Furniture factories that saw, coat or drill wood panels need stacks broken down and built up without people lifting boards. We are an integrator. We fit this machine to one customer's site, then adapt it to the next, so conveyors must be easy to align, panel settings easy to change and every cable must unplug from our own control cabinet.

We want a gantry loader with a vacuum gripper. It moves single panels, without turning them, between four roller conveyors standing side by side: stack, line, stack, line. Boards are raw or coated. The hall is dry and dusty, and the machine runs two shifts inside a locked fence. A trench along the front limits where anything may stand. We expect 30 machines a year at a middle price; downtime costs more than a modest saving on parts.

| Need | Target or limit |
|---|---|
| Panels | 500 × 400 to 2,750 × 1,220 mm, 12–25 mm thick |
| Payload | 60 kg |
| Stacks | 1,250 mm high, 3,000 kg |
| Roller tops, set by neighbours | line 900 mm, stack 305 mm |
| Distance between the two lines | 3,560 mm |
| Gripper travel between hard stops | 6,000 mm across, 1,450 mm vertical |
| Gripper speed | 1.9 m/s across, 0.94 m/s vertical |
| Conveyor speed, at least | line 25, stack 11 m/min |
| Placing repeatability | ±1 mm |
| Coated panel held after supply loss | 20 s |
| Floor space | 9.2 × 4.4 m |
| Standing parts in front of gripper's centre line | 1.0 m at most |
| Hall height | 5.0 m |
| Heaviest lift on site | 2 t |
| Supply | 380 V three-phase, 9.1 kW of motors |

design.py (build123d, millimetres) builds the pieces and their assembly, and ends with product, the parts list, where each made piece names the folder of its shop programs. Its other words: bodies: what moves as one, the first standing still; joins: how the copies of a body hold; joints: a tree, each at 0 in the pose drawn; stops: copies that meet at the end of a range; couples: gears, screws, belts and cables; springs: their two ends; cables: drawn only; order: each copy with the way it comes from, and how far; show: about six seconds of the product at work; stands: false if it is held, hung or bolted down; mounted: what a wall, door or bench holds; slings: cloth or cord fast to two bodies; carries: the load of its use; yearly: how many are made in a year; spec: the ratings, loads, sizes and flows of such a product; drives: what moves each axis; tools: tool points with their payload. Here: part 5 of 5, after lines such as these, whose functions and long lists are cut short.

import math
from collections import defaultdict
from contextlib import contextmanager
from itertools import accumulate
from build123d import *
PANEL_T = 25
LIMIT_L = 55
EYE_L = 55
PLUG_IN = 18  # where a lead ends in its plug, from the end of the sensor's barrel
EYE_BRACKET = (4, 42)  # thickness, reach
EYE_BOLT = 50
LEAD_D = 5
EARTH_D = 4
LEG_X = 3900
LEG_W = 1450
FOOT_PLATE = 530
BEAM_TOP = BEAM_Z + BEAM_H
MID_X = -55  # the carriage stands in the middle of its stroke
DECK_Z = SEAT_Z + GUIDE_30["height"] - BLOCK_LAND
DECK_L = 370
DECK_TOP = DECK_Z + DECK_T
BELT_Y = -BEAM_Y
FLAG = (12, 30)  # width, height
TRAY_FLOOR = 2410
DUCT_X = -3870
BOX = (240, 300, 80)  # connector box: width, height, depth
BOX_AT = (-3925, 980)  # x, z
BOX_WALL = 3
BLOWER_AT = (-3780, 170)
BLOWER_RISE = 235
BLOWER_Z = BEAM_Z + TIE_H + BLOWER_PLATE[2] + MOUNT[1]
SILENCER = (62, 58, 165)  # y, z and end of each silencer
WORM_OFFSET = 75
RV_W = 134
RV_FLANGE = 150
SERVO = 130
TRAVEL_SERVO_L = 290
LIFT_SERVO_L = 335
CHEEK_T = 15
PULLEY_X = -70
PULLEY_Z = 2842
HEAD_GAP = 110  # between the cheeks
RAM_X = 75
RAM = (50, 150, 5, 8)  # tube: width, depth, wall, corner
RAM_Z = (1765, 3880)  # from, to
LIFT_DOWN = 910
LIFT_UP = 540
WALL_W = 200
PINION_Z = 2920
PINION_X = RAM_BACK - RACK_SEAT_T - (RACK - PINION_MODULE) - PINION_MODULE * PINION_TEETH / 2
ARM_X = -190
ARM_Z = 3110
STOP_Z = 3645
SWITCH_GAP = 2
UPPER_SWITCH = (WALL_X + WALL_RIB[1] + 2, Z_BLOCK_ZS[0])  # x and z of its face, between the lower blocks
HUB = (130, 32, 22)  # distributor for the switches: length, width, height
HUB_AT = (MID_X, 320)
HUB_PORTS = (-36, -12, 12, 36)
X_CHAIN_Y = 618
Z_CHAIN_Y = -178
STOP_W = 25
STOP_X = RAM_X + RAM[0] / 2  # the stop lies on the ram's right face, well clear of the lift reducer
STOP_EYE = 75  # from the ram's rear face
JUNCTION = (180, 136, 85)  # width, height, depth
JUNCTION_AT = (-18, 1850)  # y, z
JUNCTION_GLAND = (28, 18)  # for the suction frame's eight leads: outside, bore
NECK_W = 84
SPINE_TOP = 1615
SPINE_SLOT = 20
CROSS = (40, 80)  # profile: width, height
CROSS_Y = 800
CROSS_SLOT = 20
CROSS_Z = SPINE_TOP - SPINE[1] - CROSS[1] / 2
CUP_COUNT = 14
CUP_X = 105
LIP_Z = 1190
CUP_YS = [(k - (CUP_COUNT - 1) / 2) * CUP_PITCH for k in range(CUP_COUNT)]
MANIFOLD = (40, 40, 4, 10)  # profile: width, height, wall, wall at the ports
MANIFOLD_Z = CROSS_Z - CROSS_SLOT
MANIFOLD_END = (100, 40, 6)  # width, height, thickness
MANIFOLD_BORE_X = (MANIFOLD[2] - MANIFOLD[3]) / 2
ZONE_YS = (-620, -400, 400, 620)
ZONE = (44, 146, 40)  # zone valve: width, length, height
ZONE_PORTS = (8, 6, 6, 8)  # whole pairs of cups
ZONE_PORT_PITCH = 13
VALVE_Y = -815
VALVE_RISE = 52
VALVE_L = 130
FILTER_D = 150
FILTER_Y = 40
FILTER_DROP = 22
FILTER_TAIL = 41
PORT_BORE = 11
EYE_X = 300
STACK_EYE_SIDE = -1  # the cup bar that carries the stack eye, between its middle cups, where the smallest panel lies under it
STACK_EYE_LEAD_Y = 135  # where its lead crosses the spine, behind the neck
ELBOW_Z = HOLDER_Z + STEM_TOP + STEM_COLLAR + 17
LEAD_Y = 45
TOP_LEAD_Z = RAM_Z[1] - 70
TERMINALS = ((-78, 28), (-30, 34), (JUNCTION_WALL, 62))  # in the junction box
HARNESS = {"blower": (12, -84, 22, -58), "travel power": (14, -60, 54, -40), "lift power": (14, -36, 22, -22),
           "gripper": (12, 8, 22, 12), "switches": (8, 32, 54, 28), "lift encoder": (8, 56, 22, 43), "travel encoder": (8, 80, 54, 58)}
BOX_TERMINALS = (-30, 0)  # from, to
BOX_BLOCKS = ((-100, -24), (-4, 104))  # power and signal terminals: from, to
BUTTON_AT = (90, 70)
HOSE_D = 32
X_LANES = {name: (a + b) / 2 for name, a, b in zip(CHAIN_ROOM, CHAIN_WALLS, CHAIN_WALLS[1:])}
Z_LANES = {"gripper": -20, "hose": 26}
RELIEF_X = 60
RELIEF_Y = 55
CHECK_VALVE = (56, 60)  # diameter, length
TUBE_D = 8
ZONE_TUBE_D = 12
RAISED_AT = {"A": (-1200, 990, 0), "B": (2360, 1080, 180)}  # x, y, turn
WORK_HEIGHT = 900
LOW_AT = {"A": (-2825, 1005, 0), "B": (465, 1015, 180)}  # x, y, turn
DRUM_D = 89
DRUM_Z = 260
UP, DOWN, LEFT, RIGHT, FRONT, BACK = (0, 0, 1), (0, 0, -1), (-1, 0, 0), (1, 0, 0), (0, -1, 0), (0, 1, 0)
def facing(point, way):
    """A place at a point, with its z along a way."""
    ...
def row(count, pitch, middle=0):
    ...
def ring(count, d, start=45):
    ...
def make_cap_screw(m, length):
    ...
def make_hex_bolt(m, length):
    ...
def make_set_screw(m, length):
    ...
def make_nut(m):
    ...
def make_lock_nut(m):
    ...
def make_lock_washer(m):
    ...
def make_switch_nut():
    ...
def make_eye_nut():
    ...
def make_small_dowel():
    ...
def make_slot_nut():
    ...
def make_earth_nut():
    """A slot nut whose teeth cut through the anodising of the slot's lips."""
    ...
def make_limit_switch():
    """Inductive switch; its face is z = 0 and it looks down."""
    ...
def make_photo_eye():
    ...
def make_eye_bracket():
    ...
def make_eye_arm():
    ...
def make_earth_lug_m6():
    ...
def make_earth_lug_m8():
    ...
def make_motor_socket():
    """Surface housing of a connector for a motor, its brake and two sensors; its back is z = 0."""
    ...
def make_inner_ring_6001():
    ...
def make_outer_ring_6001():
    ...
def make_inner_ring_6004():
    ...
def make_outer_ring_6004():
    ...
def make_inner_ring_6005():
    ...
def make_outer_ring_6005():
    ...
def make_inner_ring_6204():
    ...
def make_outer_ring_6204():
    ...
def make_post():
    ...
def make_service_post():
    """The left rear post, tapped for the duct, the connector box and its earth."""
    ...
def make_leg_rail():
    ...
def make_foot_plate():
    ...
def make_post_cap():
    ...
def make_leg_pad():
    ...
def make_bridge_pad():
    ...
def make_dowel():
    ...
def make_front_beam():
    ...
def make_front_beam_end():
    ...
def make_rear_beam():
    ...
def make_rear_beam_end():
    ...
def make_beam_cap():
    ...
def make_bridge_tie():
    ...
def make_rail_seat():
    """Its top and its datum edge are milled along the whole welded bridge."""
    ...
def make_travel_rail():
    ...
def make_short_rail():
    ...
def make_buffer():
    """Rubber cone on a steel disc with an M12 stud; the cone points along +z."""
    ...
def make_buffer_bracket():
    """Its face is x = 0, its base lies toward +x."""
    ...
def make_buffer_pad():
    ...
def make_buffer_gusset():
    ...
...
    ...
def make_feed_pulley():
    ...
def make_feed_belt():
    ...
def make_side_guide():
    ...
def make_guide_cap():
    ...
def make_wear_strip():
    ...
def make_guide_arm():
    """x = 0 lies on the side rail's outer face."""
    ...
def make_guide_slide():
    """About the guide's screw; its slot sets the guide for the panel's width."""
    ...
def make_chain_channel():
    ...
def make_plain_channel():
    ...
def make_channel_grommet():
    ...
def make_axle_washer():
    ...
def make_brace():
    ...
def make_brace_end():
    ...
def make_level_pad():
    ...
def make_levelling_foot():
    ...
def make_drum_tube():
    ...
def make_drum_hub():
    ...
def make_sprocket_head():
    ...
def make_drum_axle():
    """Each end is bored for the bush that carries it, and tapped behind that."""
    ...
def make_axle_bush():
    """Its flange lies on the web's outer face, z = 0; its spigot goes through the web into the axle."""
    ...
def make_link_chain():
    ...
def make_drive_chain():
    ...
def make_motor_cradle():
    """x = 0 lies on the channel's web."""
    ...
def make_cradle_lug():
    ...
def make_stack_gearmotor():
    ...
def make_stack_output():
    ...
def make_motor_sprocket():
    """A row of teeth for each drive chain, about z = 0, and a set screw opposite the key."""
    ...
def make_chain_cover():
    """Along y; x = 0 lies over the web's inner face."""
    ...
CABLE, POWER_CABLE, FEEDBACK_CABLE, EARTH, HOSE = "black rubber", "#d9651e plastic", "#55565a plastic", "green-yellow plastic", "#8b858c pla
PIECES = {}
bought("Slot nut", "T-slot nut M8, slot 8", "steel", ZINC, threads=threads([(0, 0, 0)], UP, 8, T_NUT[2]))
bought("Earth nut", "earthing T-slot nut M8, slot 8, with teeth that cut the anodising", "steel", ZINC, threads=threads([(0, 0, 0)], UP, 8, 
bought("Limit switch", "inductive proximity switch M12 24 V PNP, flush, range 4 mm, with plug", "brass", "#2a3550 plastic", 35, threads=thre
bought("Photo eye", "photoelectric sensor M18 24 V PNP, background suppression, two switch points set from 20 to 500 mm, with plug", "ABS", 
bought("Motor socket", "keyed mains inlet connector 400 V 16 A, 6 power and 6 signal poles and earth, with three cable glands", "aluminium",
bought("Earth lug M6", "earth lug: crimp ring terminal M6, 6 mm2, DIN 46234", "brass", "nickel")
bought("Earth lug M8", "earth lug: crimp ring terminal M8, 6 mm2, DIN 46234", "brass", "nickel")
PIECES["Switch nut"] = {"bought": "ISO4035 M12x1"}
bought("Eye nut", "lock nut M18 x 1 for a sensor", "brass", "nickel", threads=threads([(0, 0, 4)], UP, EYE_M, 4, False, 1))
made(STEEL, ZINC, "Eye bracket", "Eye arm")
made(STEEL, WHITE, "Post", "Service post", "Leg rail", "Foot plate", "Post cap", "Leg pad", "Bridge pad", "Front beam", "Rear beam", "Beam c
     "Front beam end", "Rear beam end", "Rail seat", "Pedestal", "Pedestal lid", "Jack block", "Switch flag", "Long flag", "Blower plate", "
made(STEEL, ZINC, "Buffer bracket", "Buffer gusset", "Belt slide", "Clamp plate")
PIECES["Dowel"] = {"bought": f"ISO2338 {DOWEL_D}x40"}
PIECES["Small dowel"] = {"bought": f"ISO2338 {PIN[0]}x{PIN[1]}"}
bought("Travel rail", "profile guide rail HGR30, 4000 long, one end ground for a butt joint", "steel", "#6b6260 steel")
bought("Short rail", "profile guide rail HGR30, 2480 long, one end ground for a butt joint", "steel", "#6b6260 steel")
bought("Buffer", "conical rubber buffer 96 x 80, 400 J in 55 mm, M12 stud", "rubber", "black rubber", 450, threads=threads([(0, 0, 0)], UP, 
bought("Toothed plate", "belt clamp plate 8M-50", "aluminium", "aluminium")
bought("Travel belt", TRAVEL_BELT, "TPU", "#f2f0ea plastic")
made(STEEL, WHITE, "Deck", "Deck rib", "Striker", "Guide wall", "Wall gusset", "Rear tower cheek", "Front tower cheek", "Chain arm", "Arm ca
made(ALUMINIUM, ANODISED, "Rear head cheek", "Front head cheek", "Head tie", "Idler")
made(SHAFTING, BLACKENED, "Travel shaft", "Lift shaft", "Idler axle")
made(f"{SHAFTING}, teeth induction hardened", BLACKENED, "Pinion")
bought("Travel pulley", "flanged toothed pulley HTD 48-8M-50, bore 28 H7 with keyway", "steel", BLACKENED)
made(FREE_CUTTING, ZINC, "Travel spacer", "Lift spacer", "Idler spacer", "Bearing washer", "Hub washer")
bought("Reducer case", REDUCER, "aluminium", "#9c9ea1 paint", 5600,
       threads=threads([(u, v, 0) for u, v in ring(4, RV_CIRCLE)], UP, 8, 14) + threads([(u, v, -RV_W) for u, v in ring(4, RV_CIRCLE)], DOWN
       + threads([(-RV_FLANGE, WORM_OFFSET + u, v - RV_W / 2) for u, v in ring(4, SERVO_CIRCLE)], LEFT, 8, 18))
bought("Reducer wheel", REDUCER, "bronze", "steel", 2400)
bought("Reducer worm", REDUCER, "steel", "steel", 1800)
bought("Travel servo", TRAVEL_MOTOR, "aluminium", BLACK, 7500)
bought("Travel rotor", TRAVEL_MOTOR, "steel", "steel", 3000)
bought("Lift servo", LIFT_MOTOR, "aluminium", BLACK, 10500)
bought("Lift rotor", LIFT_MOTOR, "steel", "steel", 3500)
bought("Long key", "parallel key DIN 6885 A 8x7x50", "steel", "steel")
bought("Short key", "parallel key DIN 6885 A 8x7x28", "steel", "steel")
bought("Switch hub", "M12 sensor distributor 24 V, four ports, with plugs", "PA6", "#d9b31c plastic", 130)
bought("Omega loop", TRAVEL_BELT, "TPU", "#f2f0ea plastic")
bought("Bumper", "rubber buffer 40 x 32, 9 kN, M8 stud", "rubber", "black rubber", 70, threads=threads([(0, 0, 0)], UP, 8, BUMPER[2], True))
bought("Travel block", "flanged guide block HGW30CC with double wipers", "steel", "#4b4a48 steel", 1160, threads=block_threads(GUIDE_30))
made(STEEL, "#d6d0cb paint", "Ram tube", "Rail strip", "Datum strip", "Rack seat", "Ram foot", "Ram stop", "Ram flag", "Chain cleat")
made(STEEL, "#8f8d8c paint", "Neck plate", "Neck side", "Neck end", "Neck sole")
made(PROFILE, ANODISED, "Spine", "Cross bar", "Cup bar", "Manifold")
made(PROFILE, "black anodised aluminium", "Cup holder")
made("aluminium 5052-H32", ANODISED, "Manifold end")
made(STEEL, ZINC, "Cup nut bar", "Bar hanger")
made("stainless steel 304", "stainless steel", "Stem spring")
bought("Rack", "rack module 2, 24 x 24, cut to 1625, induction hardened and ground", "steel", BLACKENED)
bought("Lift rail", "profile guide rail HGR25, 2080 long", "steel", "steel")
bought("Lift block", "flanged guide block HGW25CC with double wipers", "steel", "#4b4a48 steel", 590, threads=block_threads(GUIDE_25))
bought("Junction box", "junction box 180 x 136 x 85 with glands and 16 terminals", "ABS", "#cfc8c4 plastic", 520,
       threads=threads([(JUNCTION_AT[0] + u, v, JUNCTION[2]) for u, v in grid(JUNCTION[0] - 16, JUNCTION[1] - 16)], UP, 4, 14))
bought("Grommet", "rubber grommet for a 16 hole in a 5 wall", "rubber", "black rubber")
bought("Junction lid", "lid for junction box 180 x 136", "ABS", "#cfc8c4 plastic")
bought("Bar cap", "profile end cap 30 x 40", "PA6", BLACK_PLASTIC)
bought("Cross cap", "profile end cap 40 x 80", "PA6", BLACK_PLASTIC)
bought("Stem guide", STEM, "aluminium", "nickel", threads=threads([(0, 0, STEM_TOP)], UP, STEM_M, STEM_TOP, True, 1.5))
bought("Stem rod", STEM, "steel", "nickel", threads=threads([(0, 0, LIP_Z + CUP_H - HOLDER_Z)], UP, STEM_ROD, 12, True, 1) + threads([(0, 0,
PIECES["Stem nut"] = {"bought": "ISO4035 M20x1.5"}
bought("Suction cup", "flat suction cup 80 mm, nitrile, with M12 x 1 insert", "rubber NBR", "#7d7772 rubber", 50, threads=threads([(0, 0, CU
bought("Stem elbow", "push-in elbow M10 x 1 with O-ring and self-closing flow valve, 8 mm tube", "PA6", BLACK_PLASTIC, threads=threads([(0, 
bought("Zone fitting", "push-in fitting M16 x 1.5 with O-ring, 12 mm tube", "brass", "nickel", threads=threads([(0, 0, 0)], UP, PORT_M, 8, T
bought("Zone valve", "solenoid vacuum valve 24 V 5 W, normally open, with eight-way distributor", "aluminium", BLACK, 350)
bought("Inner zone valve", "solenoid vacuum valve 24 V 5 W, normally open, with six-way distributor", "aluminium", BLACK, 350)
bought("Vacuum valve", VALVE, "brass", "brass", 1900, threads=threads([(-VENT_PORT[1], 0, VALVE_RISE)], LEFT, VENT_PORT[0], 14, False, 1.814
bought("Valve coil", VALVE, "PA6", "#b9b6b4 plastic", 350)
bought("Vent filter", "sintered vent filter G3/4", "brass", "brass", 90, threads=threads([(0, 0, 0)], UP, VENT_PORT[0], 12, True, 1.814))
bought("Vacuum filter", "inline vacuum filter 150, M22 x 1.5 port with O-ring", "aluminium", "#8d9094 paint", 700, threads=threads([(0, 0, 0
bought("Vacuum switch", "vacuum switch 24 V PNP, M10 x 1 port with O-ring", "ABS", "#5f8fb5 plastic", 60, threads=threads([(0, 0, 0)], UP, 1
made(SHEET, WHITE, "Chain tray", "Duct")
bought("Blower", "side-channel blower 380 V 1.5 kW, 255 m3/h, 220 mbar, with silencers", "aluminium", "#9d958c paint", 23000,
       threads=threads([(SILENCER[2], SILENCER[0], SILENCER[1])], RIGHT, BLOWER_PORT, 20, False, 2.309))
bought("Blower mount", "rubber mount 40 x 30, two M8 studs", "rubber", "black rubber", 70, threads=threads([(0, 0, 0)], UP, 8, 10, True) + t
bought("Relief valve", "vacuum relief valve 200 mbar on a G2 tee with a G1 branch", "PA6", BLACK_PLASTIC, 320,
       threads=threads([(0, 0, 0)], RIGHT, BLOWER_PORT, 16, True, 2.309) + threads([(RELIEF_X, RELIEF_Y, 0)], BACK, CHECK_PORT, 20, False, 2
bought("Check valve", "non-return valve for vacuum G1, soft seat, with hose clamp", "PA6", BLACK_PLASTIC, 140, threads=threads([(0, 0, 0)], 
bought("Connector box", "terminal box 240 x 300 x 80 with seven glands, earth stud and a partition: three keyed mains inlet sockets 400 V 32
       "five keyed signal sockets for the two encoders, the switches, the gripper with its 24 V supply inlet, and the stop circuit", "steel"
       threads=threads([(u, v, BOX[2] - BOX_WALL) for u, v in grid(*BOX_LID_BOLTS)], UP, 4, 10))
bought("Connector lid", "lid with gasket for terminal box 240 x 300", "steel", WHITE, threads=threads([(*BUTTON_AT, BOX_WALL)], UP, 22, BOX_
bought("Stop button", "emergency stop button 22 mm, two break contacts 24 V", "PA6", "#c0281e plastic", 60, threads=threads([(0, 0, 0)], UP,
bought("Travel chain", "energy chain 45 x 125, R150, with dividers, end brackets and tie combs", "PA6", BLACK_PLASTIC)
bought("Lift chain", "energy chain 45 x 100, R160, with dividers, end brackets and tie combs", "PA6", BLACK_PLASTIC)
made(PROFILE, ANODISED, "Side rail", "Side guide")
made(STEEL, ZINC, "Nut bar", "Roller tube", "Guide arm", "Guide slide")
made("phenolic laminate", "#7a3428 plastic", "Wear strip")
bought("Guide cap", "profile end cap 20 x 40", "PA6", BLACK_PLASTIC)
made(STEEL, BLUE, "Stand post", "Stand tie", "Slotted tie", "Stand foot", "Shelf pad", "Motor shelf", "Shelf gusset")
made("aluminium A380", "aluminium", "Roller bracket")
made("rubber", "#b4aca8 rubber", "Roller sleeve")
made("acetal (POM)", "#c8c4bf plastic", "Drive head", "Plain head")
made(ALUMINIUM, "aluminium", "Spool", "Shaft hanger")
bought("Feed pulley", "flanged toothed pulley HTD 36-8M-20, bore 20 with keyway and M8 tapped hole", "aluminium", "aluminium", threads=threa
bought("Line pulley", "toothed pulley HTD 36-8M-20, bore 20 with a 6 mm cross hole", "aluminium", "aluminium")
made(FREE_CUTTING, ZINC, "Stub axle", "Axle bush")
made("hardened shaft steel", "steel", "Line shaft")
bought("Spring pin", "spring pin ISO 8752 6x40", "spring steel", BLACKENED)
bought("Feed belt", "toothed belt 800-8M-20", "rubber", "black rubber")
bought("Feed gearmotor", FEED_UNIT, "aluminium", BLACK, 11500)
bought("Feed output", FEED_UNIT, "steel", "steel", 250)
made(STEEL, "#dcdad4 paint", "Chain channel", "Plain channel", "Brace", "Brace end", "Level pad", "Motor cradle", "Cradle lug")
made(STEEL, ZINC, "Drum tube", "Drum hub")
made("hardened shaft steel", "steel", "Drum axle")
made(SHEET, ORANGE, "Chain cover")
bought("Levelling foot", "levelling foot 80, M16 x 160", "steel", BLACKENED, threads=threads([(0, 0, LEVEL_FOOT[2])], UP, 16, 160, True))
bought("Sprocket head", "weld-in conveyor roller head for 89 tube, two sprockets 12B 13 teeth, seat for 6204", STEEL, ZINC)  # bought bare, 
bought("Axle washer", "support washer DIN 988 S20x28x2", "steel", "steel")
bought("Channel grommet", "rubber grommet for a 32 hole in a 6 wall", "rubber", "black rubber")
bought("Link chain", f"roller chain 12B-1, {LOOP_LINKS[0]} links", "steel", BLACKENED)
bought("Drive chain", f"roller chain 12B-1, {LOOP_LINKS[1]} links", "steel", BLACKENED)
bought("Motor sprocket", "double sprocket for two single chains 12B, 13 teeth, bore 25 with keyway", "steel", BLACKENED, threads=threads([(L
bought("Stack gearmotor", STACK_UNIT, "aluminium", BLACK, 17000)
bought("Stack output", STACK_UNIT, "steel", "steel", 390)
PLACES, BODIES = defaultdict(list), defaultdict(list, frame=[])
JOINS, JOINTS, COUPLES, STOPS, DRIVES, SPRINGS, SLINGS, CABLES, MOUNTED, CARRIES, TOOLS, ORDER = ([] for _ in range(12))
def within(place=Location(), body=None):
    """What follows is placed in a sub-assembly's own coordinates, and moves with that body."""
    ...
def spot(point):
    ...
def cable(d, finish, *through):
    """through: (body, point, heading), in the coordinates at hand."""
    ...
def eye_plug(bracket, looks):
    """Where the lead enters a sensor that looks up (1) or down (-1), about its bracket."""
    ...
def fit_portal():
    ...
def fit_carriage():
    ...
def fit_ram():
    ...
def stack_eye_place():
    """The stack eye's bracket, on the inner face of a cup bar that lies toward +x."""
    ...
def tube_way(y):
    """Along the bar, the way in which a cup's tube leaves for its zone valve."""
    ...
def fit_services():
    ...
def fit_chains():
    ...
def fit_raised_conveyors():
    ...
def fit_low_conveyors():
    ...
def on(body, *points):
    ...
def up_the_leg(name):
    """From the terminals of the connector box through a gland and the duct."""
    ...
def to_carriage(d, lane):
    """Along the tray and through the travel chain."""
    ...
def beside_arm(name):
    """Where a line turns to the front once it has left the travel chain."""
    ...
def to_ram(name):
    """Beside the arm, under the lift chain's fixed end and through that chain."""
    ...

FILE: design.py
def fit_harness():
    def trunk(name, finish, *rest):
        (d, _, _, duct), lane = HARNESS[name], X_LANES[name]
        over_lip = on("frame", ((DUCT_X + duct + 20, LEG_W / 2, TRAY_FLOOR + 50), (0.5, -0.5, 1)), ((-3600, X_CHAIN_Y + lane, TRAY_FLOOR + 110), RIGHT))
        cable(d, finish, *up_the_leg(name), *over_lip, *to_carriage(d, lane), *rest)

    head_y, tower_y = BELT_Y + HEAD_GAP / 2 + CHEEK_T + RV_W / 2, WALL_W / 2 + CHEEK_T + RV_W / 2
    for axis, end, y, z in (("travel", PULLEY_X - RV_FLANGE - TRAVEL_SERVO_L, head_y, PULLEY_Z + WORM_OFFSET), ("lift", PINION_X - RV_FLANGE - LIFT_SERVO_L, tower_y, PINION_Z - WORM_OFFSET)):
        for name, finish, x, top in ((f"{axis} power", POWER_CABLE, end + 75, z + SERVO / 2 + 50), (f"{axis} encoder", FEEDBACK_CABLE, end + 28, z + 100)):
            trunk(name, finish, *on("carriage", ((beside_arm(name), X_CHAIN_Y - 140, ARM_Z + 50), FRONT), ((x, y + 90, ARM_Z + 20), FRONT), ((x, y, top + 10), DOWN), ((x, y, top - 10), DOWN)))
    x, y, z = *HUB_AT, DECK_TOP + HUB[2] / 2
    trunk("switches", CABLE, *on("carriage", ((ARM_X - 130, X_CHAIN_Y - 60, ARM_Z - 60), DOWN), ((ARM_X - 60, y + 20, z + 90), (0.3, -0.6, -1)), ((x - 55, y - 80, z + 4), RIGHT),
                                 ((x, y - HUB[1] / 2 - 10, z), BACK), ((x, y - HUB[1] / 2 + 6, z), BACK)))
    for (u, v), port in zip(sorted(travel_switches()), HUB_PORTS[1:]):
        plug = BEAM_TOP + FLAG[1] + SWITCH_GAP + LIMIT_L + PLUG_IN
        cable(LEAD_D, CABLE, *on("carriage", ((u, v, plug), UP), (((u + x + port) / 2, (v + y) / 2, plug + 55), Vector(x + port - u, y - v).normalized()), ((x + port, y, DECK_TOP + HUB[2] + 26), DOWN)))
    edge = MID_X - DECK_L / 2 - 25
    cable(LEAD_D, CABLE, *on("carriage", ((UPPER_SWITCH[0] - LIMIT_L - PLUG_IN, 0, UPPER_SWITCH[1]), LEFT), ((edge, 60, DECK_Z - 40), UP), ((edge + 10, 180, DECK_TOP + 55), BACK),
                             ((x + HUB_PORTS[0] - 45, y - 15, DECK_TOP + 100), RIGHT), ((x + HUB_PORTS[0], y, DECK_TOP + HUB[2] + 26), DOWN)))
    gland = (RAM_X + RAM[0] / 2 + 45, JUNCTION_AT[0] - JUNCTION[0] / 2, JUNCTION_AT[1] + 25)
    trunk("gripper", CABLE, *to_ram("gripper"), *on("ram", ((gland[0] - 40, gland[1] - 120, gland[2] + 70), DOWN), ((gland[0], gland[1] - 35, gland[2]), BACK), ((gland[0], TERMINALS[0][0], gland[2]), BACK)))

    with within(Pos(*BLOWER_AT, BLOWER_Z)):
        under = on("frame", ((-20, 310, -12), FRONT), ((20, -110, -12), FRONT), ((50, -200, 90), UP), ((65, -170, BLOWER_RISE + 30), UP), ((65, -90, BLOWER_RISE + 118), BACK), ((65, -60, BLOWER_RISE + 118), BACK))
        under = [(body, spot(point), way) for body, point, way in under]
        x, y, z = spot((SILENCER[2] + RELIEF_X, SILENCER[0] + RELIEF_Y + CHECK_VALVE[1], SILENCER[1]))
    cable(HARNESS["blower"][0], CABLE, *up_the_leg("blower"), *under)
    axis = SPINE_TOP + VALVE_RISE
    cable(HOSE_D, HOSE, *on("frame", ((x, y - 20, z), BACK), ((x, y + 120, z), BACK)), *to_carriage(HOSE_D, X_LANES["hose"]), *to_ram("hose"),
          *on("ram", ((RAM_X - 5, Z_CHAIN_Y + Z_LANES["hose"], axis + 230), DOWN), ((RAM_X - 14, -380, axis), FRONT), ((RAM_X - 14, ZONE_YS[0] + 40, axis), FRONT), ((RAM_X, VALVE_Y + VALVE_L / 2 + 30, axis), FRONT),
              ((RAM_X, VALVE_Y + VALVE_L / 2, axis), FRONT)))
    with within(facing((BOX_AT[0], LEG_W / 2, BOX_AT[1]), BACK)):
        wall, (top, foot) = BOX[1] / 2 - BOX_WALL, BOX_TERMINALS
        cable(LEAD_D, CABLE, *on("frame", ((*BUTTON_AT, BOX[2] - 45), DOWN), ((BUTTON_AT[0], foot, 24), FRONT)))
        for (u, out), d in zip(box_sockets(), [*[d for d, *_ in HARNESS.values()], LEAD_D]):  # each socket's lead to its terminals
            cable(d, CABLE, *on("frame", ((u, wall, out), FRONT), ((u, BUTTON_AT[1], 14), FRONT), ((u, foot, 14), FRONT)))
        u, out = box_sockets()[0]
        cable(EARTH_D, EARTH, *on("frame", ((u, wall, out + 9), FRONT), ((u, foot, 44), FRONT)))
        cable(EARTH_D, EARTH, *on("frame", ((BOX_BLOCKS[1][1] - 4, top, 44), FRONT), ((BOX[0] / 2 - BOX_WALL, top - 15, 44), RIGHT)))


def fit_gripper_lines():
    with within(Pos(RAM_X, 0, 0)):
        axis, under, tail = SPINE_TOP + VALVE_RISE, MANIFOLD_Z - 48, VALVE_Y - VALVE_L / 2 - 25
        inlet = (MANIFOLD[0] / 2 + FILTER_TAIL, FILTER_Y - FILTER_D / 2, MANIFOLD_Z - FILTER_DROP)
        cable(HOSE_D, CABLE, *on("ram", ((0, tail + 25, axis), FRONT), ((0, tail - 5, axis), FRONT), ((0, tail - 5 - (axis - under) / 2, (axis + under) / 2), DOWN), ((0, tail - 5, under), BACK),
                                 ((0, -360, under), BACK), ((inlet[0], inlet[1] - 40, inlet[2]), BACK), (inlet, BACK)))
        for y in ZONE_YS:
            cable(ZONE_TUBE_D, CABLE, *on("ram", ((MANIFOLD[0] / 2 + 10, y, MANIFOLD_Z), RIGHT), ((55, y, MANIFOLD_Z), RIGHT), ((122, y + 10, SPINE_TOP - 53), UP), ((55, y + 20, SPINE_TOP + 14), LEFT),
                                          ((SPINE_SLOT + 20, y + 20, SPINE_TOP + 14), LEFT)))
        stems = sorted([(y, 1, k + 1) for k, y in enumerate(CUP_YS)] + [(-y, -1, CUP_COUNT + k + 1) for k, y in enumerate(CUP_YS)])
        for (y, s, number), port in zip(stems, [v for y, ways in zip(ZONE_YS, ZONE_PORTS) for v in row(ways, ZONE_PORT_PITCH, y)]):
            way, top = tube_way(y), SPINE_TOP + ZONE[2] - 12
            rise = y + way * 80
            lean = max(-1, min(1, (port - rise) / 120))
            cable(TUBE_D, CABLE, *on(f"cup {number}", ((s * CUP_X, y + way * 14, ELBOW_Z), (0, way, 0))),
                  *on("ram", ((s * (CUP_X + 25), rise, CROSS_Z + 15), (0, 0.3 * lean, 1)), ((SPINE_SLOT + s * 48, port - 35 * lean, top + 80), (-s, lean, 0)),
                      ((SPINE_SLOT, port, top + 22), DOWN), ((SPINE_SLOT, port, top - 8), DOWN)))

        # Leads from the junction box: valves, vacuum switch, panel eye, stack eye, and up inside the ram to the lower limit
        gland, level = (RAM[0] / 2 + 55, JUNCTION_AT[0] + 40, JUNCTION_AT[1] - JUNCTION[1] / 2), SPINE_TOP + 95
        ends = [*[((SPINE_SLOT + 22, y - 26, SPINE_TOP + ZONE[2] + 10), DOWN) for y in ZONE_YS], ((0, VALVE_Y + 26, axis + 70), FRONT),
                ((MANIFOLD[0] / 2 + 25, 80 + MANIFOLD_END[2] + CROSS[0] / 2 - CROSS_Y, MANIFOLD_Z + 12), DOWN),
                ((EYE_X, CROSS_Y + CROSS[0] / 2 + EYE_BRACKET[1], CROSS_Z + CROSS_SLOT + EYE_BOLT + eye_plug(EYE_BRACKET, -1)[2]), DOWN)]
        for (end, way), (u, v) in zip(ends, ring(len(ends), JUNCTION_GLAND[1] - LEAD_D - 1)):
            along, near = (0, math.copysign(1, end[1]), 0), tuple(Vector(end) - Vector(way) * 20)
            x, y = gland[0] + u, gland[1] + v
            cable(LEAD_D, CABLE, *on("ram", ((x, y, JUNCTION_AT[1] + TERMINALS[1][0]), DOWN), ((x, y, gland[2] - 20), DOWN), ((x, y + 70 * along[1], level + v), along),
                                     ((x, end[1] - 110 * along[1], level + v), along), (near, way), (end, way)))
        plug = (stack_eye_place() * Pos(eye_plug(EYE_BRACKET, -1))).position
        x, y, side = *gland[:2], STACK_EYE_SIDE * plug.X
        cable(LEAD_D, CABLE, *on("ram", ((x, y, JUNCTION_AT[1] + TERMINALS[1][0]), DOWN), ((x, y, gland[2] - 20), DOWN), ((x, y + 70, level), BACK),
                                 *[((u, STACK_EYE_LEAD_Y, level), LEFT) for u in (NECK_W / 2, -NECK_W / 2)], ((side, STACK_EYE_LEAD_Y / 2, SPINE_TOP), (0, -1, -1)),
                                 ((side, 0, plug.Z + 40), DOWN), ((side, 0, plug.Z), DOWN)))
        x, y, plug, face, box = STOP_X + STOP_W / 2 - RAM_X, RAM[1] / 2 + STOP_EYE, STOP_Z - 2 + EYE_L + PLUG_IN, RAM[0] / 2, JUNCTION_AT[1]
        cable(LEAD_D, CABLE, *on("ram", ((x, y, plug), UP), ((x, y, plug + 20), UP), ((face + 40, LEAD_Y + 30, TOP_LEAD_Z - 20), (0, -1, 0.6)),
                                 ((face + 5, LEAD_Y, TOP_LEAD_Z), LEFT), ((face - 8, LEAD_Y, TOP_LEAD_Z), LEFT), ((-10, LEAD_Y, TOP_LEAD_Z - 30), DOWN),
                                 ((-10, LEAD_Y, box + 30), DOWN), ((face - 8, LEAD_Y, box), RIGHT), ((face + 6, LEAD_Y, box), RIGHT), ((face + 25, TERMINALS[0][1], box), FRONT)))


if __name__ == "__main__":
    fit_portal()
    fit_carriage()
    fit_ram()
    fit_services()
    fit_chains()
    fit_raised_conveyors()
    fit_low_conveyors()
    fit_harness()
    fit_gripper_lines()
    assembly = Compound(children=[
        *[place * piece for piece in [make_leg_rail()] for place in PLACES["Leg rail"]],  # Leg rail
        *[place * piece for piece in [make_post()] for place in PLACES["Post"]],  # Post
        *[place * piece for piece in [make_foot_plate()] for place in PLACES["Foot plate"]],  # Foot plate
        *[place * piece for piece in [make_post_cap()] for place in PLACES["Post cap"]],  # Post cap
        *[place * piece for piece in [make_service_post()] for place in PLACES["Service post"]],  # Service post
        *[place * piece for piece in [make_leg_pad()] for place in PLACES["Leg pad"]],  # Leg pad
        *[place * piece for piece in [make_front_beam()] for place in PLACES["Front beam"]],  # Front beam
        *[place * piece for piece in [make_front_beam_end()] for place in PLACES["Front beam end"]],  # Front beam end
        *[place * piece for piece in [make_bridge_tie()] for place in PLACES["Bridge tie"]],  # Bridge tie
        *[place * piece for piece in [make_rear_beam()] for place in PLACES["Rear beam"]],  # Rear beam
        *[place * piece for piece in [make_rear_beam_end()] for place in PLACES["Rear beam end"]],  # Rear beam end
        *[place * piece for piece in [make_rail_seat()] for place in PLACES["Rail seat"]],  # Rail seat
        *[place * piece for piece in [make_beam_cap()] for place in PLACES["Beam cap"]],  # Beam cap
        *[place * piece for piece in [make_bridge_pad()] for place in PLACES["Bridge pad"]],  # Bridge pad
        *[place * piece for piece in [make_buffer_pad()] for place in PLACES["Buffer pad"]],  # Buffer pad

        *[place * piece for piece in [make_blower_plate()] for place in PLACES["Blower plate"]],  # Blower plate
        *[place * piece for piece in [make_switch_flag()] for place in PLACES["Switch flag"]],  # Switch flag
        *[place * piece for piece in [make_long_flag()] for place in PLACES["Long flag"]],  # Long flag
        *[place * piece for piece in [make_pedestal()] for place in PLACES["Pedestal"]],  # Pedestal
        *[place * piece for piece in [make_pedestal_lid()] for place in PLACES["Pedestal lid"]],  # Pedestal lid
        *[place * piece for piece in [make_jack_block()] for place in PLACES["Jack block"]],  # Jack block
        *[place * piece for piece in [make_dowel()] for place in PLACES["Dowel"]],  # Dowel
        *[place * piece for piece in [make_cap_screw(16, 35)] for place in PLACES["Cap screw M16x35"]],  # Cap screw M16x35
        *[place * piece for piece in [make_travel_rail()] for place in PLACES["Travel rail"]],  # Travel rail
        *[place * piece for piece in [make_short_rail()] for place in PLACES["Short rail"]],  # Short rail
        *[place * piece for piece in [make_cap_screw(8, 25)] for place in PLACES["Cap screw M8x25"]],  # Cap screw M8x25
        *[place * piece for piece in [make_deck()] for place in PLACES["Deck"]],  # Deck
        *[place * piece for piece in [make_guide_wall()] for place in PLACES["Guide wall"]],  # Guide wall
        *[place * piece for piece in [make_deck_rib()] for place in PLACES["Deck rib"]],  # Deck rib
        *[place * piece for piece in [make_wall_gusset()] for place in PLACES["Wall gusset"]],  # Wall gusset
        *[place * piece for piece in [make_rear_tower_cheek()] for place in PLACES["Rear tower cheek"]],  # Rear tower cheek
        *[place * piece for piece in [make_front_tower_cheek()] for place in PLACES["Front tower cheek"]],  # Front tower cheek
        *[place * piece for piece in [make_chain_arm()] for place in PLACES["Chain arm"]],  # Chain arm
        *[place * piece for piece in [make_arm_cap()] for place in PLACES["Arm cap"]],  # Arm cap
        *[place * piece for piece in [make_bumper_post()] for place in PLACES["Bumper post"]],  # Bumper post
        *[place * piece for piece in [make_striker()] for place in PLACES["Striker"]],  # Striker
        *[place * piece for piece in [make_bumper()] for place in PLACES["Bumper"]],  # Bumper
        *[place * piece for piece in [make_travel_block()] for place in PLACES["Travel block"]],  # Travel block
        *[place * piece for piece in [make_cap_screw(10, 30)] for place in PLACES["Cap screw M10x30"]],  # Cap screw M10x30
        *[place * piece for piece in [make_limit_switch()] for place in PLACES["Limit switch"]],  # Limit switch
        *[place * piece for piece in [make_switch_nut()] for place in PLACES["Switch nut"]],  # Switch nut
        *[place * piece for piece in [make_switch_hub()] for place in PLACES["Switch hub"]],  # Switch hub
        *[place * piece for piece in [make_cap_screw(6, 20)] for place in PLACES["Cap screw M6x20"]],  # Cap screw M6x20
        *[place * piece for piece in [make_small_dowel()] for place in PLACES["Small dowel"]],  # Small dowel
        *[place * piece for piece in [make_rear_head_cheek()] for place in PLACES["Rear head cheek"]],  # Rear head cheek
        *[place * piece for piece in [make_head_tie()] for place in PLACES["Head tie"]],  # Head tie
        *[place * piece for piece in [make_idler()] for place in PLACES["Idler"]],  # Idler
        *[place * piece for piece in [make_inner_ring_6004()] for place in PLACES["Inner ring 6004"]],  # Inner ring 6004
        *[place * piece for piece in [make_outer_ring_6004()] for place in PLACES["Outer ring 6004"]],  # Outer ring 6004
        *[place * piece for piece in [make_idler_axle()] for place in PLACES["Idler axle"]],  # Idler axle
        *[place * piece for piece in [make_idler_spacer()] for place in PLACES["Idler spacer"]],  # Idler spacer
        *[place * piece for piece in [make_travel_shaft()] for place in PLACES["Travel shaft"]],  # Travel shaft
        *[place * piece for piece in [make_long_key()] for place in PLACES["Long key"]],  # Long key
        *[place * piece for piece in [make_reducer_case()] for place in PLACES["Reducer case"]],  # Reducer case
        *[place * piece for piece in [make_reducer_wheel()] for place in PLACES["Reducer wheel"]],  # Reducer wheel
        *[place * piece for piece in [make_reducer_worm()] for place in PLACES["Reducer worm"]],  # Reducer worm
        *[place * piece for piece in [make_hub_washer()] for place in PLACES["Hub washer"]],  # Hub washer
        *[place * piece for piece in [make_lock_washer(8)] for place in PLACES["Lock washer M8"]],  # Lock washer M8
        *[place * piece for piece in [make_cap_screw(8, 20)] for place in PLACES["Cap screw M8x20"]],  # Cap screw M8x20
        *[place * piece for piece in [make_travel_servo()] for place in PLACES["Travel servo"]],  # Travel servo
        *[place * piece for piece in [make_travel_rotor()] for place in PLACES["Travel rotor"]],  # Travel rotor
        *[place * piece for piece in [make_travel_pulley()] for place in PLACES["Travel pulley"]],  # Travel pulley
        *[place * piece for piece in [make_travel_spacer()] for place in PLACES["Travel spacer"]],  # Travel spacer
        *[place * piece for piece in [make_omega_loop()] for place in PLACES["Omega loop"]],  # Omega loop
        *[place * piece for piece in [make_front_head_cheek()] for place in PLACES["Front head cheek"]],  # Front head cheek
        *[place * piece for piece in [make_inner_ring_6005()] for place in PLACES["Inner ring 6005"]],  # Inner ring 6005
        *[place * piece for piece in [make_outer_ring_6005()] for place in PLACES["Outer ring 6005"]],  # Outer ring 6005
        *[place * piece for piece in [make_bearing_washer()] for place in PLACES["Bearing washer"]],  # Bearing washer
        *[place * piece for piece in [make_cap_screw(8, 35)] for place in PLACES["Cap screw M8x35"]],  # Cap screw M8x35
        *[place * piece for piece in [make_lift_shaft()] for place in PLACES["Lift shaft"]],  # Lift shaft
        *[place * piece for piece in [make_short_key()] for place in PLACES["Short key"]],  # Short key
        *[place * piece for piece in [make_pinion()] for place in PLACES["Pinion"]],  # Pinion
        *[place * piece for piece in [make_lift_spacer()] for place in PLACES["Lift spacer"]],  # Lift spacer
        *[place * piece for piece in [make_lift_servo()] for place in PLACES["Lift servo"]],  # Lift servo
        *[place * piece for piece in [make_lift_rotor()] for place in PLACES["Lift rotor"]],  # Lift rotor
        *[place * piece for piece in [make_buffer()] for place in PLACES["Buffer"]],  # Buffer
        *[place * piece for piece in [make_buffer_bracket()] for place in PLACES["Buffer bracket"]],  # Buffer bracket
        *[place * piece for piece in [make_buffer_gusset()] for place in PLACES["Buffer gusset"]],  # Buffer gusset
        *[place * piece for piece in [make_lock_nut(12)] for place in PLACES["Lock nut M12"]],  # Lock nut M12
        *[place * piece for piece in [make_cap_screw(10, 20)] for place in PLACES["Cap screw M10x20"]],  # Cap screw M10x20
        *[place * piece for piece in [make_belt_slide()] for place in PLACES["Belt slide"]],  # Belt slide
        *[place * piece for piece in [make_lock_washer(10)] for place in PLACES["Lock washer M10"]],  # Lock washer M10
        *[place * piece for piece in [make_cap_screw(10, 35)] for place in PLACES["Cap screw M10x35"]],  # Cap screw M10x35
        *[place * piece for piece in [make_hex_bolt(10, 50)] for place in PLACES["Hex bolt M10x50"]],  # Hex bolt M10x50
        *[place * piece for piece in [make_toothed_plate()] for place in PLACES["Toothed plate"]],  # Toothed plate
        *[place * piece for piece in [make_travel_belt()] for place in PLACES["Travel belt"]],  # Travel belt
        *[place * piece for piece in [make_clamp_plate()] for place in PLACES["Clamp plate"]],  # Clamp plate
        *[place * piece for piece in [make_cap_screw(8, 40)] for place in PLACES["Cap screw M8x40"]],  # Cap screw M8x40
        *[place * piece for piece in [make_ram_tube()] for place in PLACES["Ram tube"]],  # Ram tube
        *[place * piece for piece in [make_datum_strip()] for place in PLACES["Datum strip"]],  # Datum strip
        *[place * piece for piece in [make_rail_strip()] for place in PLACES["Rail strip"]],  # Rail strip
        *[place * piece for piece in [make_rack_seat()] for place in PLACES["Rack seat"]],  # Rack seat
        *[place * piece for piece in [make_ram_foot()] for place in PLACES["Ram foot"]],  # Ram foot
        *[place * piece for piece in [make_ram_stop()] for place in PLACES["Ram stop"]],  # Ram stop
        *[place * piece for piece in [make_ram_flag()] for place in PLACES["Ram flag"]],  # Ram flag
        *[place * piece for piece in [make_chain_cleat()] for place in PLACES["Chain cleat"]],  # Chain cleat
        *[place * piece for piece in [make_rack()] for place in PLACES["Rack"]],  # Rack
        *[place * piece for piece in [make_cap_screw(6, 25)] for place in PLACES["Cap screw M6x25"]],  # Cap screw M6x25
        *[place * piece for piece in [make_lift_rail()] for place in PLACES["Lift rail"]],  # Lift rail
        *[place * piece for piece in [make_lift_block()] for place in PLACES["Lift block"]],  # Lift block
        *[place * piece for piece in [make_cap_screw(8, 30)] for place in PLACES["Cap screw M8x30"]],  # Cap screw M8x30
        *[place * piece for piece in [make_photo_eye()] for place in PLACES["Photo eye"]],  # Photo eye
        *[place * piece for piece in [make_eye_nut()] for place in PLACES["Eye nut"]],  # Eye nut
        *[place * piece for piece in [make_grommet()] for place in PLACES["Grommet"]],  # Grommet
        *[place * piece for piece in [make_spine()] for place in PLACES["Spine"]],  # Spine
        *[place * piece for piece in [make_slot_nut()] for place in PLACES["Slot nut"]],  # Slot nut
        *[place * piece for piece in [make_neck_sole()] for place in PLACES["Neck sole"]],  # Neck sole
        *[place * piece for piece in [make_neck_side()] for place in PLACES["Neck side"]],  # Neck side
        *[place * piece for piece in [make_neck_end()] for place in PLACES["Neck end"]],  # Neck end
        *[place * piece for piece in [make_neck_plate()] for place in PLACES["Neck plate"]],  # Neck plate
        *[place * piece for piece in [make_cap_screw(8, 22)] for place in PLACES["Cap screw M8x22"]],  # Cap screw M8x22
        *[place * piece for piece in [make_cross_bar()] for place in PLACES["Cross bar"]],  # Cross bar
        *[place * piece for piece in [make_cross_cap()] for place in PLACES["Cross cap"]],  # Cross cap
        *[place * piece for piece in [make_cap_screw(8, 90)] for place in PLACES["Cap screw M8x90"]],  # Cap screw M8x90
        *[place * piece for piece in [make_manifold()] for place in PLACES["Manifold"]],  # Manifold
        *[place * piece for piece in [make_manifold_end()] for place in PLACES["Manifold end"]],  # Manifold end
        *[place * piece for piece in [make_zone_fitting()] for place in PLACES["Zone fitting"]],  # Zone fitting
        *[place * piece for piece in [make_vacuum_filter()] for place in PLACES["Vacuum filter"]],  # Vacuum filter
        *[place * piece for piece in [make_cap_screw(8, 18)] for place in PLACES["Cap screw M8x18"]],  # Cap screw M8x18
        *[place * piece for piece in [make_vacuum_switch()] for place in PLACES["Vacuum switch"]],  # Vacuum switch
        *[place * piece for piece in [make_zone_valve()] for place in PLACES["Zone valve"]],  # Zone valve
        *[place * piece for piece in [make_inner_zone_valve()] for place in PLACES["Inner zone valve"]],  # Inner zone valve
        *[place * piece for piece in [make_vacuum_valve()] for place in PLACES["Vacuum valve"]],  # Vacuum valve
        *[place * piece for piece in [make_valve_coil()] for place in PLACES["Valve coil"]],  # Valve coil
        *[place * piece for piece in [make_vent_filter()] for place in PLACES["Vent filter"]],  # Vent filter
        *[place * piece for piece in [make_bar_hanger()] for place in PLACES["Bar hanger"]],  # Bar hanger
        *[place * piece for piece in [make_eye_bracket()] for place in PLACES["Eye bracket"]],  # Eye bracket
        *[place * piece for piece in [make_cap_screw(8, 16)] for place in PLACES["Cap screw M8x16"]],  # Cap screw M8x16
        *[place * piece for piece in [make_cup_bar()] for place in PLACES["Cup bar"]],  # Cup bar
        *[place * piece for piece in [make_cup_nut_bar()] for place in PLACES["Cup nut bar"]],  # Cup nut bar
        *[place * piece for piece in [make_bar_cap()] for place in PLACES["Bar cap"]],  # Bar cap
        *[place * piece for piece in [make_cup_holder()] for place in PLACES["Cup holder"]],  # Cup holder
        *[place * piece for piece in [make_suction_cup()] for place in PLACES["Suction cup"]],  # Suction cup
        *[place * piece for piece in [make_stem_guide()] for place in PLACES["Stem guide"]],  # Stem guide
        *[place * piece for piece in [make_stem_rod()] for place in PLACES["Stem rod"]],  # Stem rod
        *[place * piece for piece in [make_stem_nut()] for place in PLACES["Stem nut"]],  # Stem nut
        *[place * piece for piece in [make_stem_spring()] for place in PLACES["Stem spring"]],  # Stem spring
        *[place * piece for piece in [make_stem_elbow()] for place in PLACES["Stem elbow"]],  # Stem elbow
        *[place * piece for piece in [make_junction_box()] for place in PLACES["Junction box"]],  # Junction box
        *[place * piece for piece in [make_cap_screw(5, 8)] for place in PLACES["Cap screw M5x8"]],  # Cap screw M5x8
        *[place * piece for piece in [make_junction_lid()] for place in PLACES["Junction lid"]],  # Junction lid
        *[place * piece for piece in [make_cap_screw(4, 12)] for place in PLACES["Cap screw M4x12"]],  # Cap screw M4x12
        *[place * piece for piece in [make_blower_mount()] for place in PLACES["Blower mount"]],  # Blower mount
        *[place * piece for piece in [make_blower()] for place in PLACES["Blower"]],  # Blower
        *[place * piece for piece in [make_lock_nut(8)] for place in PLACES["Lock nut M8"]],  # Lock nut M8
        *[place * piece for piece in [make_relief_valve()] for place in PLACES["Relief valve"]],  # Relief valve
        *[place * piece for piece in [make_check_valve()] for place in PLACES["Check valve"]],  # Check valve
        *[place * piece for piece in [make_duct()] for place in PLACES["Duct"]],  # Duct
        *[place * piece for piece in [make_cap_screw(6, 10)] for place in PLACES["Cap screw M6x10"]],  # Cap screw M6x10
        *[place * piece for piece in [make_connector_box()] for place in PLACES["Connector box"]],  # Connector box
        *[place * piece for piece in [make_earth_lug_m6()] for place in PLACES["Earth lug M6"]],  # Earth lug M6
        *[place * piece for piece in [make_lock_washer(6)] for place in PLACES["Lock washer M6"]],  # Lock washer M6
        *[place * piece for piece in [make_connector_lid()] for place in PLACES["Connector lid"]],  # Connector lid
        *[place * piece for piece in [make_cap_screw(4, 10)] for place in PLACES["Cap screw M4x10"]],  # Cap screw M4x10
        *[place * piece for piece in [make_stop_button()] for place in PLACES["Stop button"]],  # Stop button
        *[place * piece for piece in [make_chain_tray()] for place in PLACES["Chain tray"]],  # Chain tray
        *[place * piece for piece in [make_cap_screw(8, 12)] for place in PLACES["Cap screw M8x12"]],  # Cap screw M8x12
        *[place * piece for piece in [make_travel_chain()] for place in PLACES["Travel chain"]],  # Travel chain
        *[place * piece for piece in [make_cap_screw(6, 16)] for place in PLACES["Cap screw M6x16"]],  # Cap screw M6x16
        *[place * piece for piece in [make_lock_nut(6)] for place in PLACES["Lock nut M6"]],  # Lock nut M6
        *[place * piece for piece in [make_cap_screw(6, 12)] for place in PLACES["Cap screw M6x12"]],  # Cap screw M6x12
        *[place * piece for piece in [make_lift_chain()] for place in PLACES["Lift chain"]],  # Lift chain
        *[place * piece for piece in [make_stand_tie()] for place in PLACES["Stand tie"]],  # Stand tie
        *[place * piece for piece in [make_shelf_pad()] for place in PLACES["Shelf pad"]],  # Shelf pad
        *[place * piece for piece in [make_stand_post()] for place in PLACES["Stand post"]],  # Stand post
        *[place * piece for piece in [make_stand_foot()] for place in PLACES["Stand foot"]],  # Stand foot
        *[place * piece for piece in [make_hex_bolt(12, 25)] for place in PLACES["Hex bolt M12x25"]],  # Hex bolt M12x25
        *[place * piece for piece in [make_slotted_tie()] for place in PLACES["Slotted tie"]],  # Slotted tie
        *[place * piece for piece in [make_motor_shelf()] for place in PLACES["Motor shelf"]],  # Motor shelf
        *[place * piece for piece in [make_shelf_gusset()] for place in PLACES["Shelf gusset"]],  # Shelf gusset
        *[place * piece for piece in [make_side_rail()] for place in PLACES["Side rail"]],  # Side rail
        *[place * piece for piece in [make_nut_bar()] for place in PLACES["Nut bar"]],  # Nut bar
        *[place * piece for piece in [make_earth_nut()] for place in PLACES["Earth nut"]],  # Earth nut
        *[place * piece for piece in [make_motor_socket()] for place in PLACES["Motor socket"]],  # Motor socket
        *[place * piece for piece in [make_earth_lug_m8()] for place in PLACES["Earth lug M8"]],  # Earth lug M8
        *[place * piece for piece in [make_eye_arm()] for place in PLACES["Eye arm"]],  # Eye arm
        *[place * piece for piece in [make_line_shaft()] for place in PLACES["Line shaft"]],  # Line shaft
        *[place * piece for piece in [make_spool()] for place in PLACES["Spool"]],  # Spool
        *[place * piece for piece in [make_set_screw(6, 8)] for place in PLACES["Set screw M6x8"]],  # Set screw M6x8
        *[place * piece for piece in [make_shaft_hanger()] for place in PLACES["Shaft hanger"]],  # Shaft hanger
        *[place * piece for piece in [make_line_pulley()] for place in PLACES["Line pulley"]],  # Line pulley
        *[place * piece for piece in [make_spring_pin()] for place in PLACES["Spring pin"]],  # Spring pin
        *[place * piece for piece in [make_feed_gearmotor()] for place in PLACES["Feed gearmotor"]],  # Feed gearmotor
        *[place * piece for piece in [make_feed_output()] for place in PLACES["Feed output"]],  # Feed output
        *[place * piece for piece in [make_feed_pulley()] for place in PLACES["Feed pulley"]],  # Feed pulley
        *[place * piece for piece in [make_set_screw(8, 10)] for place in PLACES["Set screw M8x10"]],  # Set screw M8x10
        *[place * piece for piece in [make_feed_belt()] for place in PLACES["Feed belt"]],  # Feed belt
        *[place * piece for piece in [make_roller_bracket()] for place in PLACES["Roller bracket"]],  # Roller bracket
        *[place * piece for piece in [make_roller_tube()] for place in PLACES["Roller tube"]],  # Roller tube
        *[place * piece for piece in [make_roller_sleeve()] for place in PLACES["Roller sleeve"]],  # Roller sleeve
        *[place * piece for piece in [make_plain_head()] for place in PLACES["Plain head"]],  # Plain head
        *[place * piece for piece in [make_inner_ring_6001()] for place in PLACES["Inner ring 6001"]],  # Inner ring 6001
        *[place * piece for piece in [make_outer_ring_6001()] for place in PLACES["Outer ring 6001"]],  # Outer ring 6001
        *[place * piece for piece in [make_stub_axle()] for place in PLACES["Stub axle"]],  # Stub axle
        *[place * piece for piece in [make_drive_head()] for place in PLACES["Drive head"]],  # Drive head
        *[place * piece for piece in [make_guide_arm()] for place in PLACES["Guide arm"]],  # Guide arm
        *[place * piece for piece in [make_side_guide()] for place in PLACES["Side guide"]],  # Side guide
        *[place * piece for piece in [make_guide_cap()] for place in PLACES["Guide cap"]],  # Guide cap
        *[place * piece for piece in [make_wear_strip()] for place in PLACES["Wear strip"]],  # Wear strip
        *[place * piece for piece in [make_guide_slide()] for place in PLACES["Guide slide"]],  # Guide slide
        *[place * piece for piece in [make_chain_channel()] for place in PLACES["Chain channel"]],  # Chain channel
        *[place * piece for piece in [make_level_pad()] for place in PLACES["Level pad"]],  # Level pad
        *[place * piece for piece in [make_levelling_foot()] for place in PLACES["Levelling foot"]],  # Levelling foot
        *[place * piece for piece in [make_nut(16)] for place in PLACES["Nut M16"]],  # Nut M16
        *[place * piece for piece in [make_plain_channel()] for place in PLACES["Plain channel"]],  # Plain channel
        *[place * piece for piece in [make_brace()] for place in PLACES["Brace"]],  # Brace
        *[place * piece for piece in [make_brace_end()] for place in PLACES["Brace end"]],  # Brace end
        *[place * piece for piece in [make_motor_cradle()] for place in PLACES["Motor cradle"]],  # Motor cradle
        *[place * piece for piece in [make_cradle_lug()] for place in PLACES["Cradle lug"]],  # Cradle lug
        *[place * piece for piece in [make_stack_gearmotor()] for place in PLACES["Stack gearmotor"]],  # Stack gearmotor
        *[place * piece for piece in [make_stack_output()] for place in PLACES["Stack output"]],  # Stack output
        *[place * piece for piece in [make_motor_sprocket()] for place in PLACES["Motor sprocket"]],  # Motor sprocket
        *[place * piece for piece in [make_lock_nut(10)] for place in PLACES["Lock nut M10"]],  # Lock nut M10
        *[place * piece for piece in [make_hex_bolt(8, 35)] for place in PLACES["Hex bolt M8x35"]],  # Hex bolt M8x35
        *[place * piece for piece in [make_nut(8)] for place in PLACES["Nut M8"]],  # Nut M8
        *[place * piece for piece in [make_channel_grommet()] for place in PLACES["Channel grommet"]],  # Channel grommet
        *[place * piece for piece in [make_drum_tube()] for place in PLACES["Drum tube"]],  # Drum tube
        *[place * piece for piece in [make_sprocket_head()] for place in PLACES["Sprocket head"]],  # Sprocket head
        *[place * piece for piece in [make_drum_hub()] for place in PLACES["Drum hub"]],  # Drum hub
        *[place * piece for piece in [make_inner_ring_6204()] for place in PLACES["Inner ring 6204"]],  # Inner ring 6204
        *[place * piece for piece in [make_outer_ring_6204()] for place in PLACES["Outer ring 6204"]],  # Outer ring 6204

        *[place * piece for piece in [make_drum_axle()] for place in PLACES["Drum axle"]],  # Drum axle
        *[place * piece for piece in [make_axle_washer()] for place in PLACES["Axle washer"]],  # Axle washer
        *[place * piece for piece in [make_axle_bush()] for place in PLACES["Axle bush"]],  # Axle bush
        *[place * piece for piece in [make_drive_chain()] for place in PLACES["Drive chain"]],  # Drive chain
        *[place * piece for piece in [make_link_chain()] for place in PLACES["Link chain"]],  # Link chain
        *[place * piece for piece in [make_chain_cover()] for place in PLACES["Chain cover"]],  # Chain cover
    ])

product = {
    "name": "Four-station gantry loader with vacuum gripper",
    "yearly": 30,
    "pieces": {name: PIECES[name] for name in PLACES},
    "bodies": BODIES,
    "joins": JOINS,
    "joints": JOINTS,
    "stops": STOPS,
    "couples": COUPLES,
    "drives": DRIVES,
    "tools": TOOLS,
    "springs": SPRINGS,
    "slings": SLINGS,
    # Supply: the cabinet (not drawn) takes 3 x 380 V through a main switch and 25 A fuses, and plugs into the connector box and the four conveyor sockets.
    # The box has a keyed socket for each of its seven cables and one for the stop button; a partition parts the three power circuits from the five signal circuits.
    #   380 V from the 2 kW servo drive (10 A breaker), 7 A, 19 A peak: travel motor, cable "travel power" 4 x 2.5; its encoder, 5 V, "travel encoder", 12-pole socket
    #   380 V from the 3 kW servo drive (16 A breaker), 10 A, 25 A peak: lift motor, cable "lift power" 4 x 2.5 + 2 x 1; its encoder, 5 V, "lift encoder", 12-pole socket
    #   24 V 1 A from the lift drive's brake relay: the lift brake, on the pair in "lift power"
    #   380 V 4 A from a motor-protecting starter: blower, cable "blower" 4 x 1.5; it stays on during a stop
    #   380 V 2.5 A from an inverter each (6 A breaker): four conveyor motors from their sockets, the raised ones by 4 x 1.5, the stack motors by 4 x 1.5 + 2 x 1
    #   24 V 1 A from a relay each: the two stack brakes, by two power poles of their sockets and the pair in their motors' cables
    #   24 V 10 A from the cabinet's supply, 2 A fuses, PLC inputs: two travel limits, the slow-down and home switch and the upper lift limit by the hub and "switches", 9-pole socket;
    #     the lift's slow-down and lower limit, vacuum switch, stack eye and the panel eye that reports a full-size panel, by the junction box and "gripper" 16 x 0.5, 19-pole socket; each station's creep eye and stop eye by its socket
    #   24 V, PLC outputs of 2 A: the vacuum valve and four zone valves, by "gripper"; unpowered they are open to the blower's non-return valve
    #     If the blower stops, that valve keeps the 8 litres of hose and manifold, which hold a coated panel for about half a minute; raw board leaks through sooner
    #   24 V, safety relay: the stop button's two contacts, by a 6-pole socket of their own; the drives brake, then their contactor and the brakes drop
    #   Earth: a green-yellow lead from each inlet to a screw of its own on that frame; each motor's cable has an earth core, which earths the carriage too
    # Belts and rollers run open: the machine works inside the line's fence, whose gate goes to the same safety relay and stays locked until the panel is set down
    "cables": CABLES,
    "order": ORDER,
    "carries": CARRIES,
    "stands": False,
    "mounted": MOUNTED,  # foot plates and stands are anchored; the levelling feet only stand on the floor
    "show": [
        {"move": {"travel": LOW_AT["A"][0] - RAM_X, "low feed A": 400}, "seconds": 1.6},
        {"move": {"lift": DRUM_Z + DRUM_D / 2 + PANEL_T - LIP_Z}, "seconds": 1},
        {"move": {"lift": -100}, "seconds": 0.9},
        {"move": {"travel": RAISED_AT["A"][0] - RAM_X}, "seconds": 0.9},
        {"move": {"lift": WORK_HEIGHT + PANEL_T - LIP_Z}, "seconds": 0.3},
        {"move": {"lift": 0}, "seconds": 0.3},
        {"move": {"travel": LOW_AT["B"][0] - RAM_X, "raised feed A": 1300, "raised feed B": 1300, "low feed B": 300}, "seconds": 1.2},
    ],
    "spec": {"size": [2 * LEG_X + FOOT_PLATE, None, RAM_Z[1]], "grams": 3630000, "volts": 380, "watts": 9100,
             "work": [{"drive": "lift", "by": "motor", "out": "lift", "travel": LIFT_DOWN + LIFT_UP, "newtons": 590, "rated": 2700}],
             "flows": [{"of": "air", "bar": 0.2, "in": [RAM_X + MANIFOLD_BORE_X, ZONE_YS[0], MANIFOLD_Z], "out": [RAM_X + MANIFOLD_BORE_X, FILTER_Y, MANIFOLD_Z], "bore": PORT_BORE}]},
}
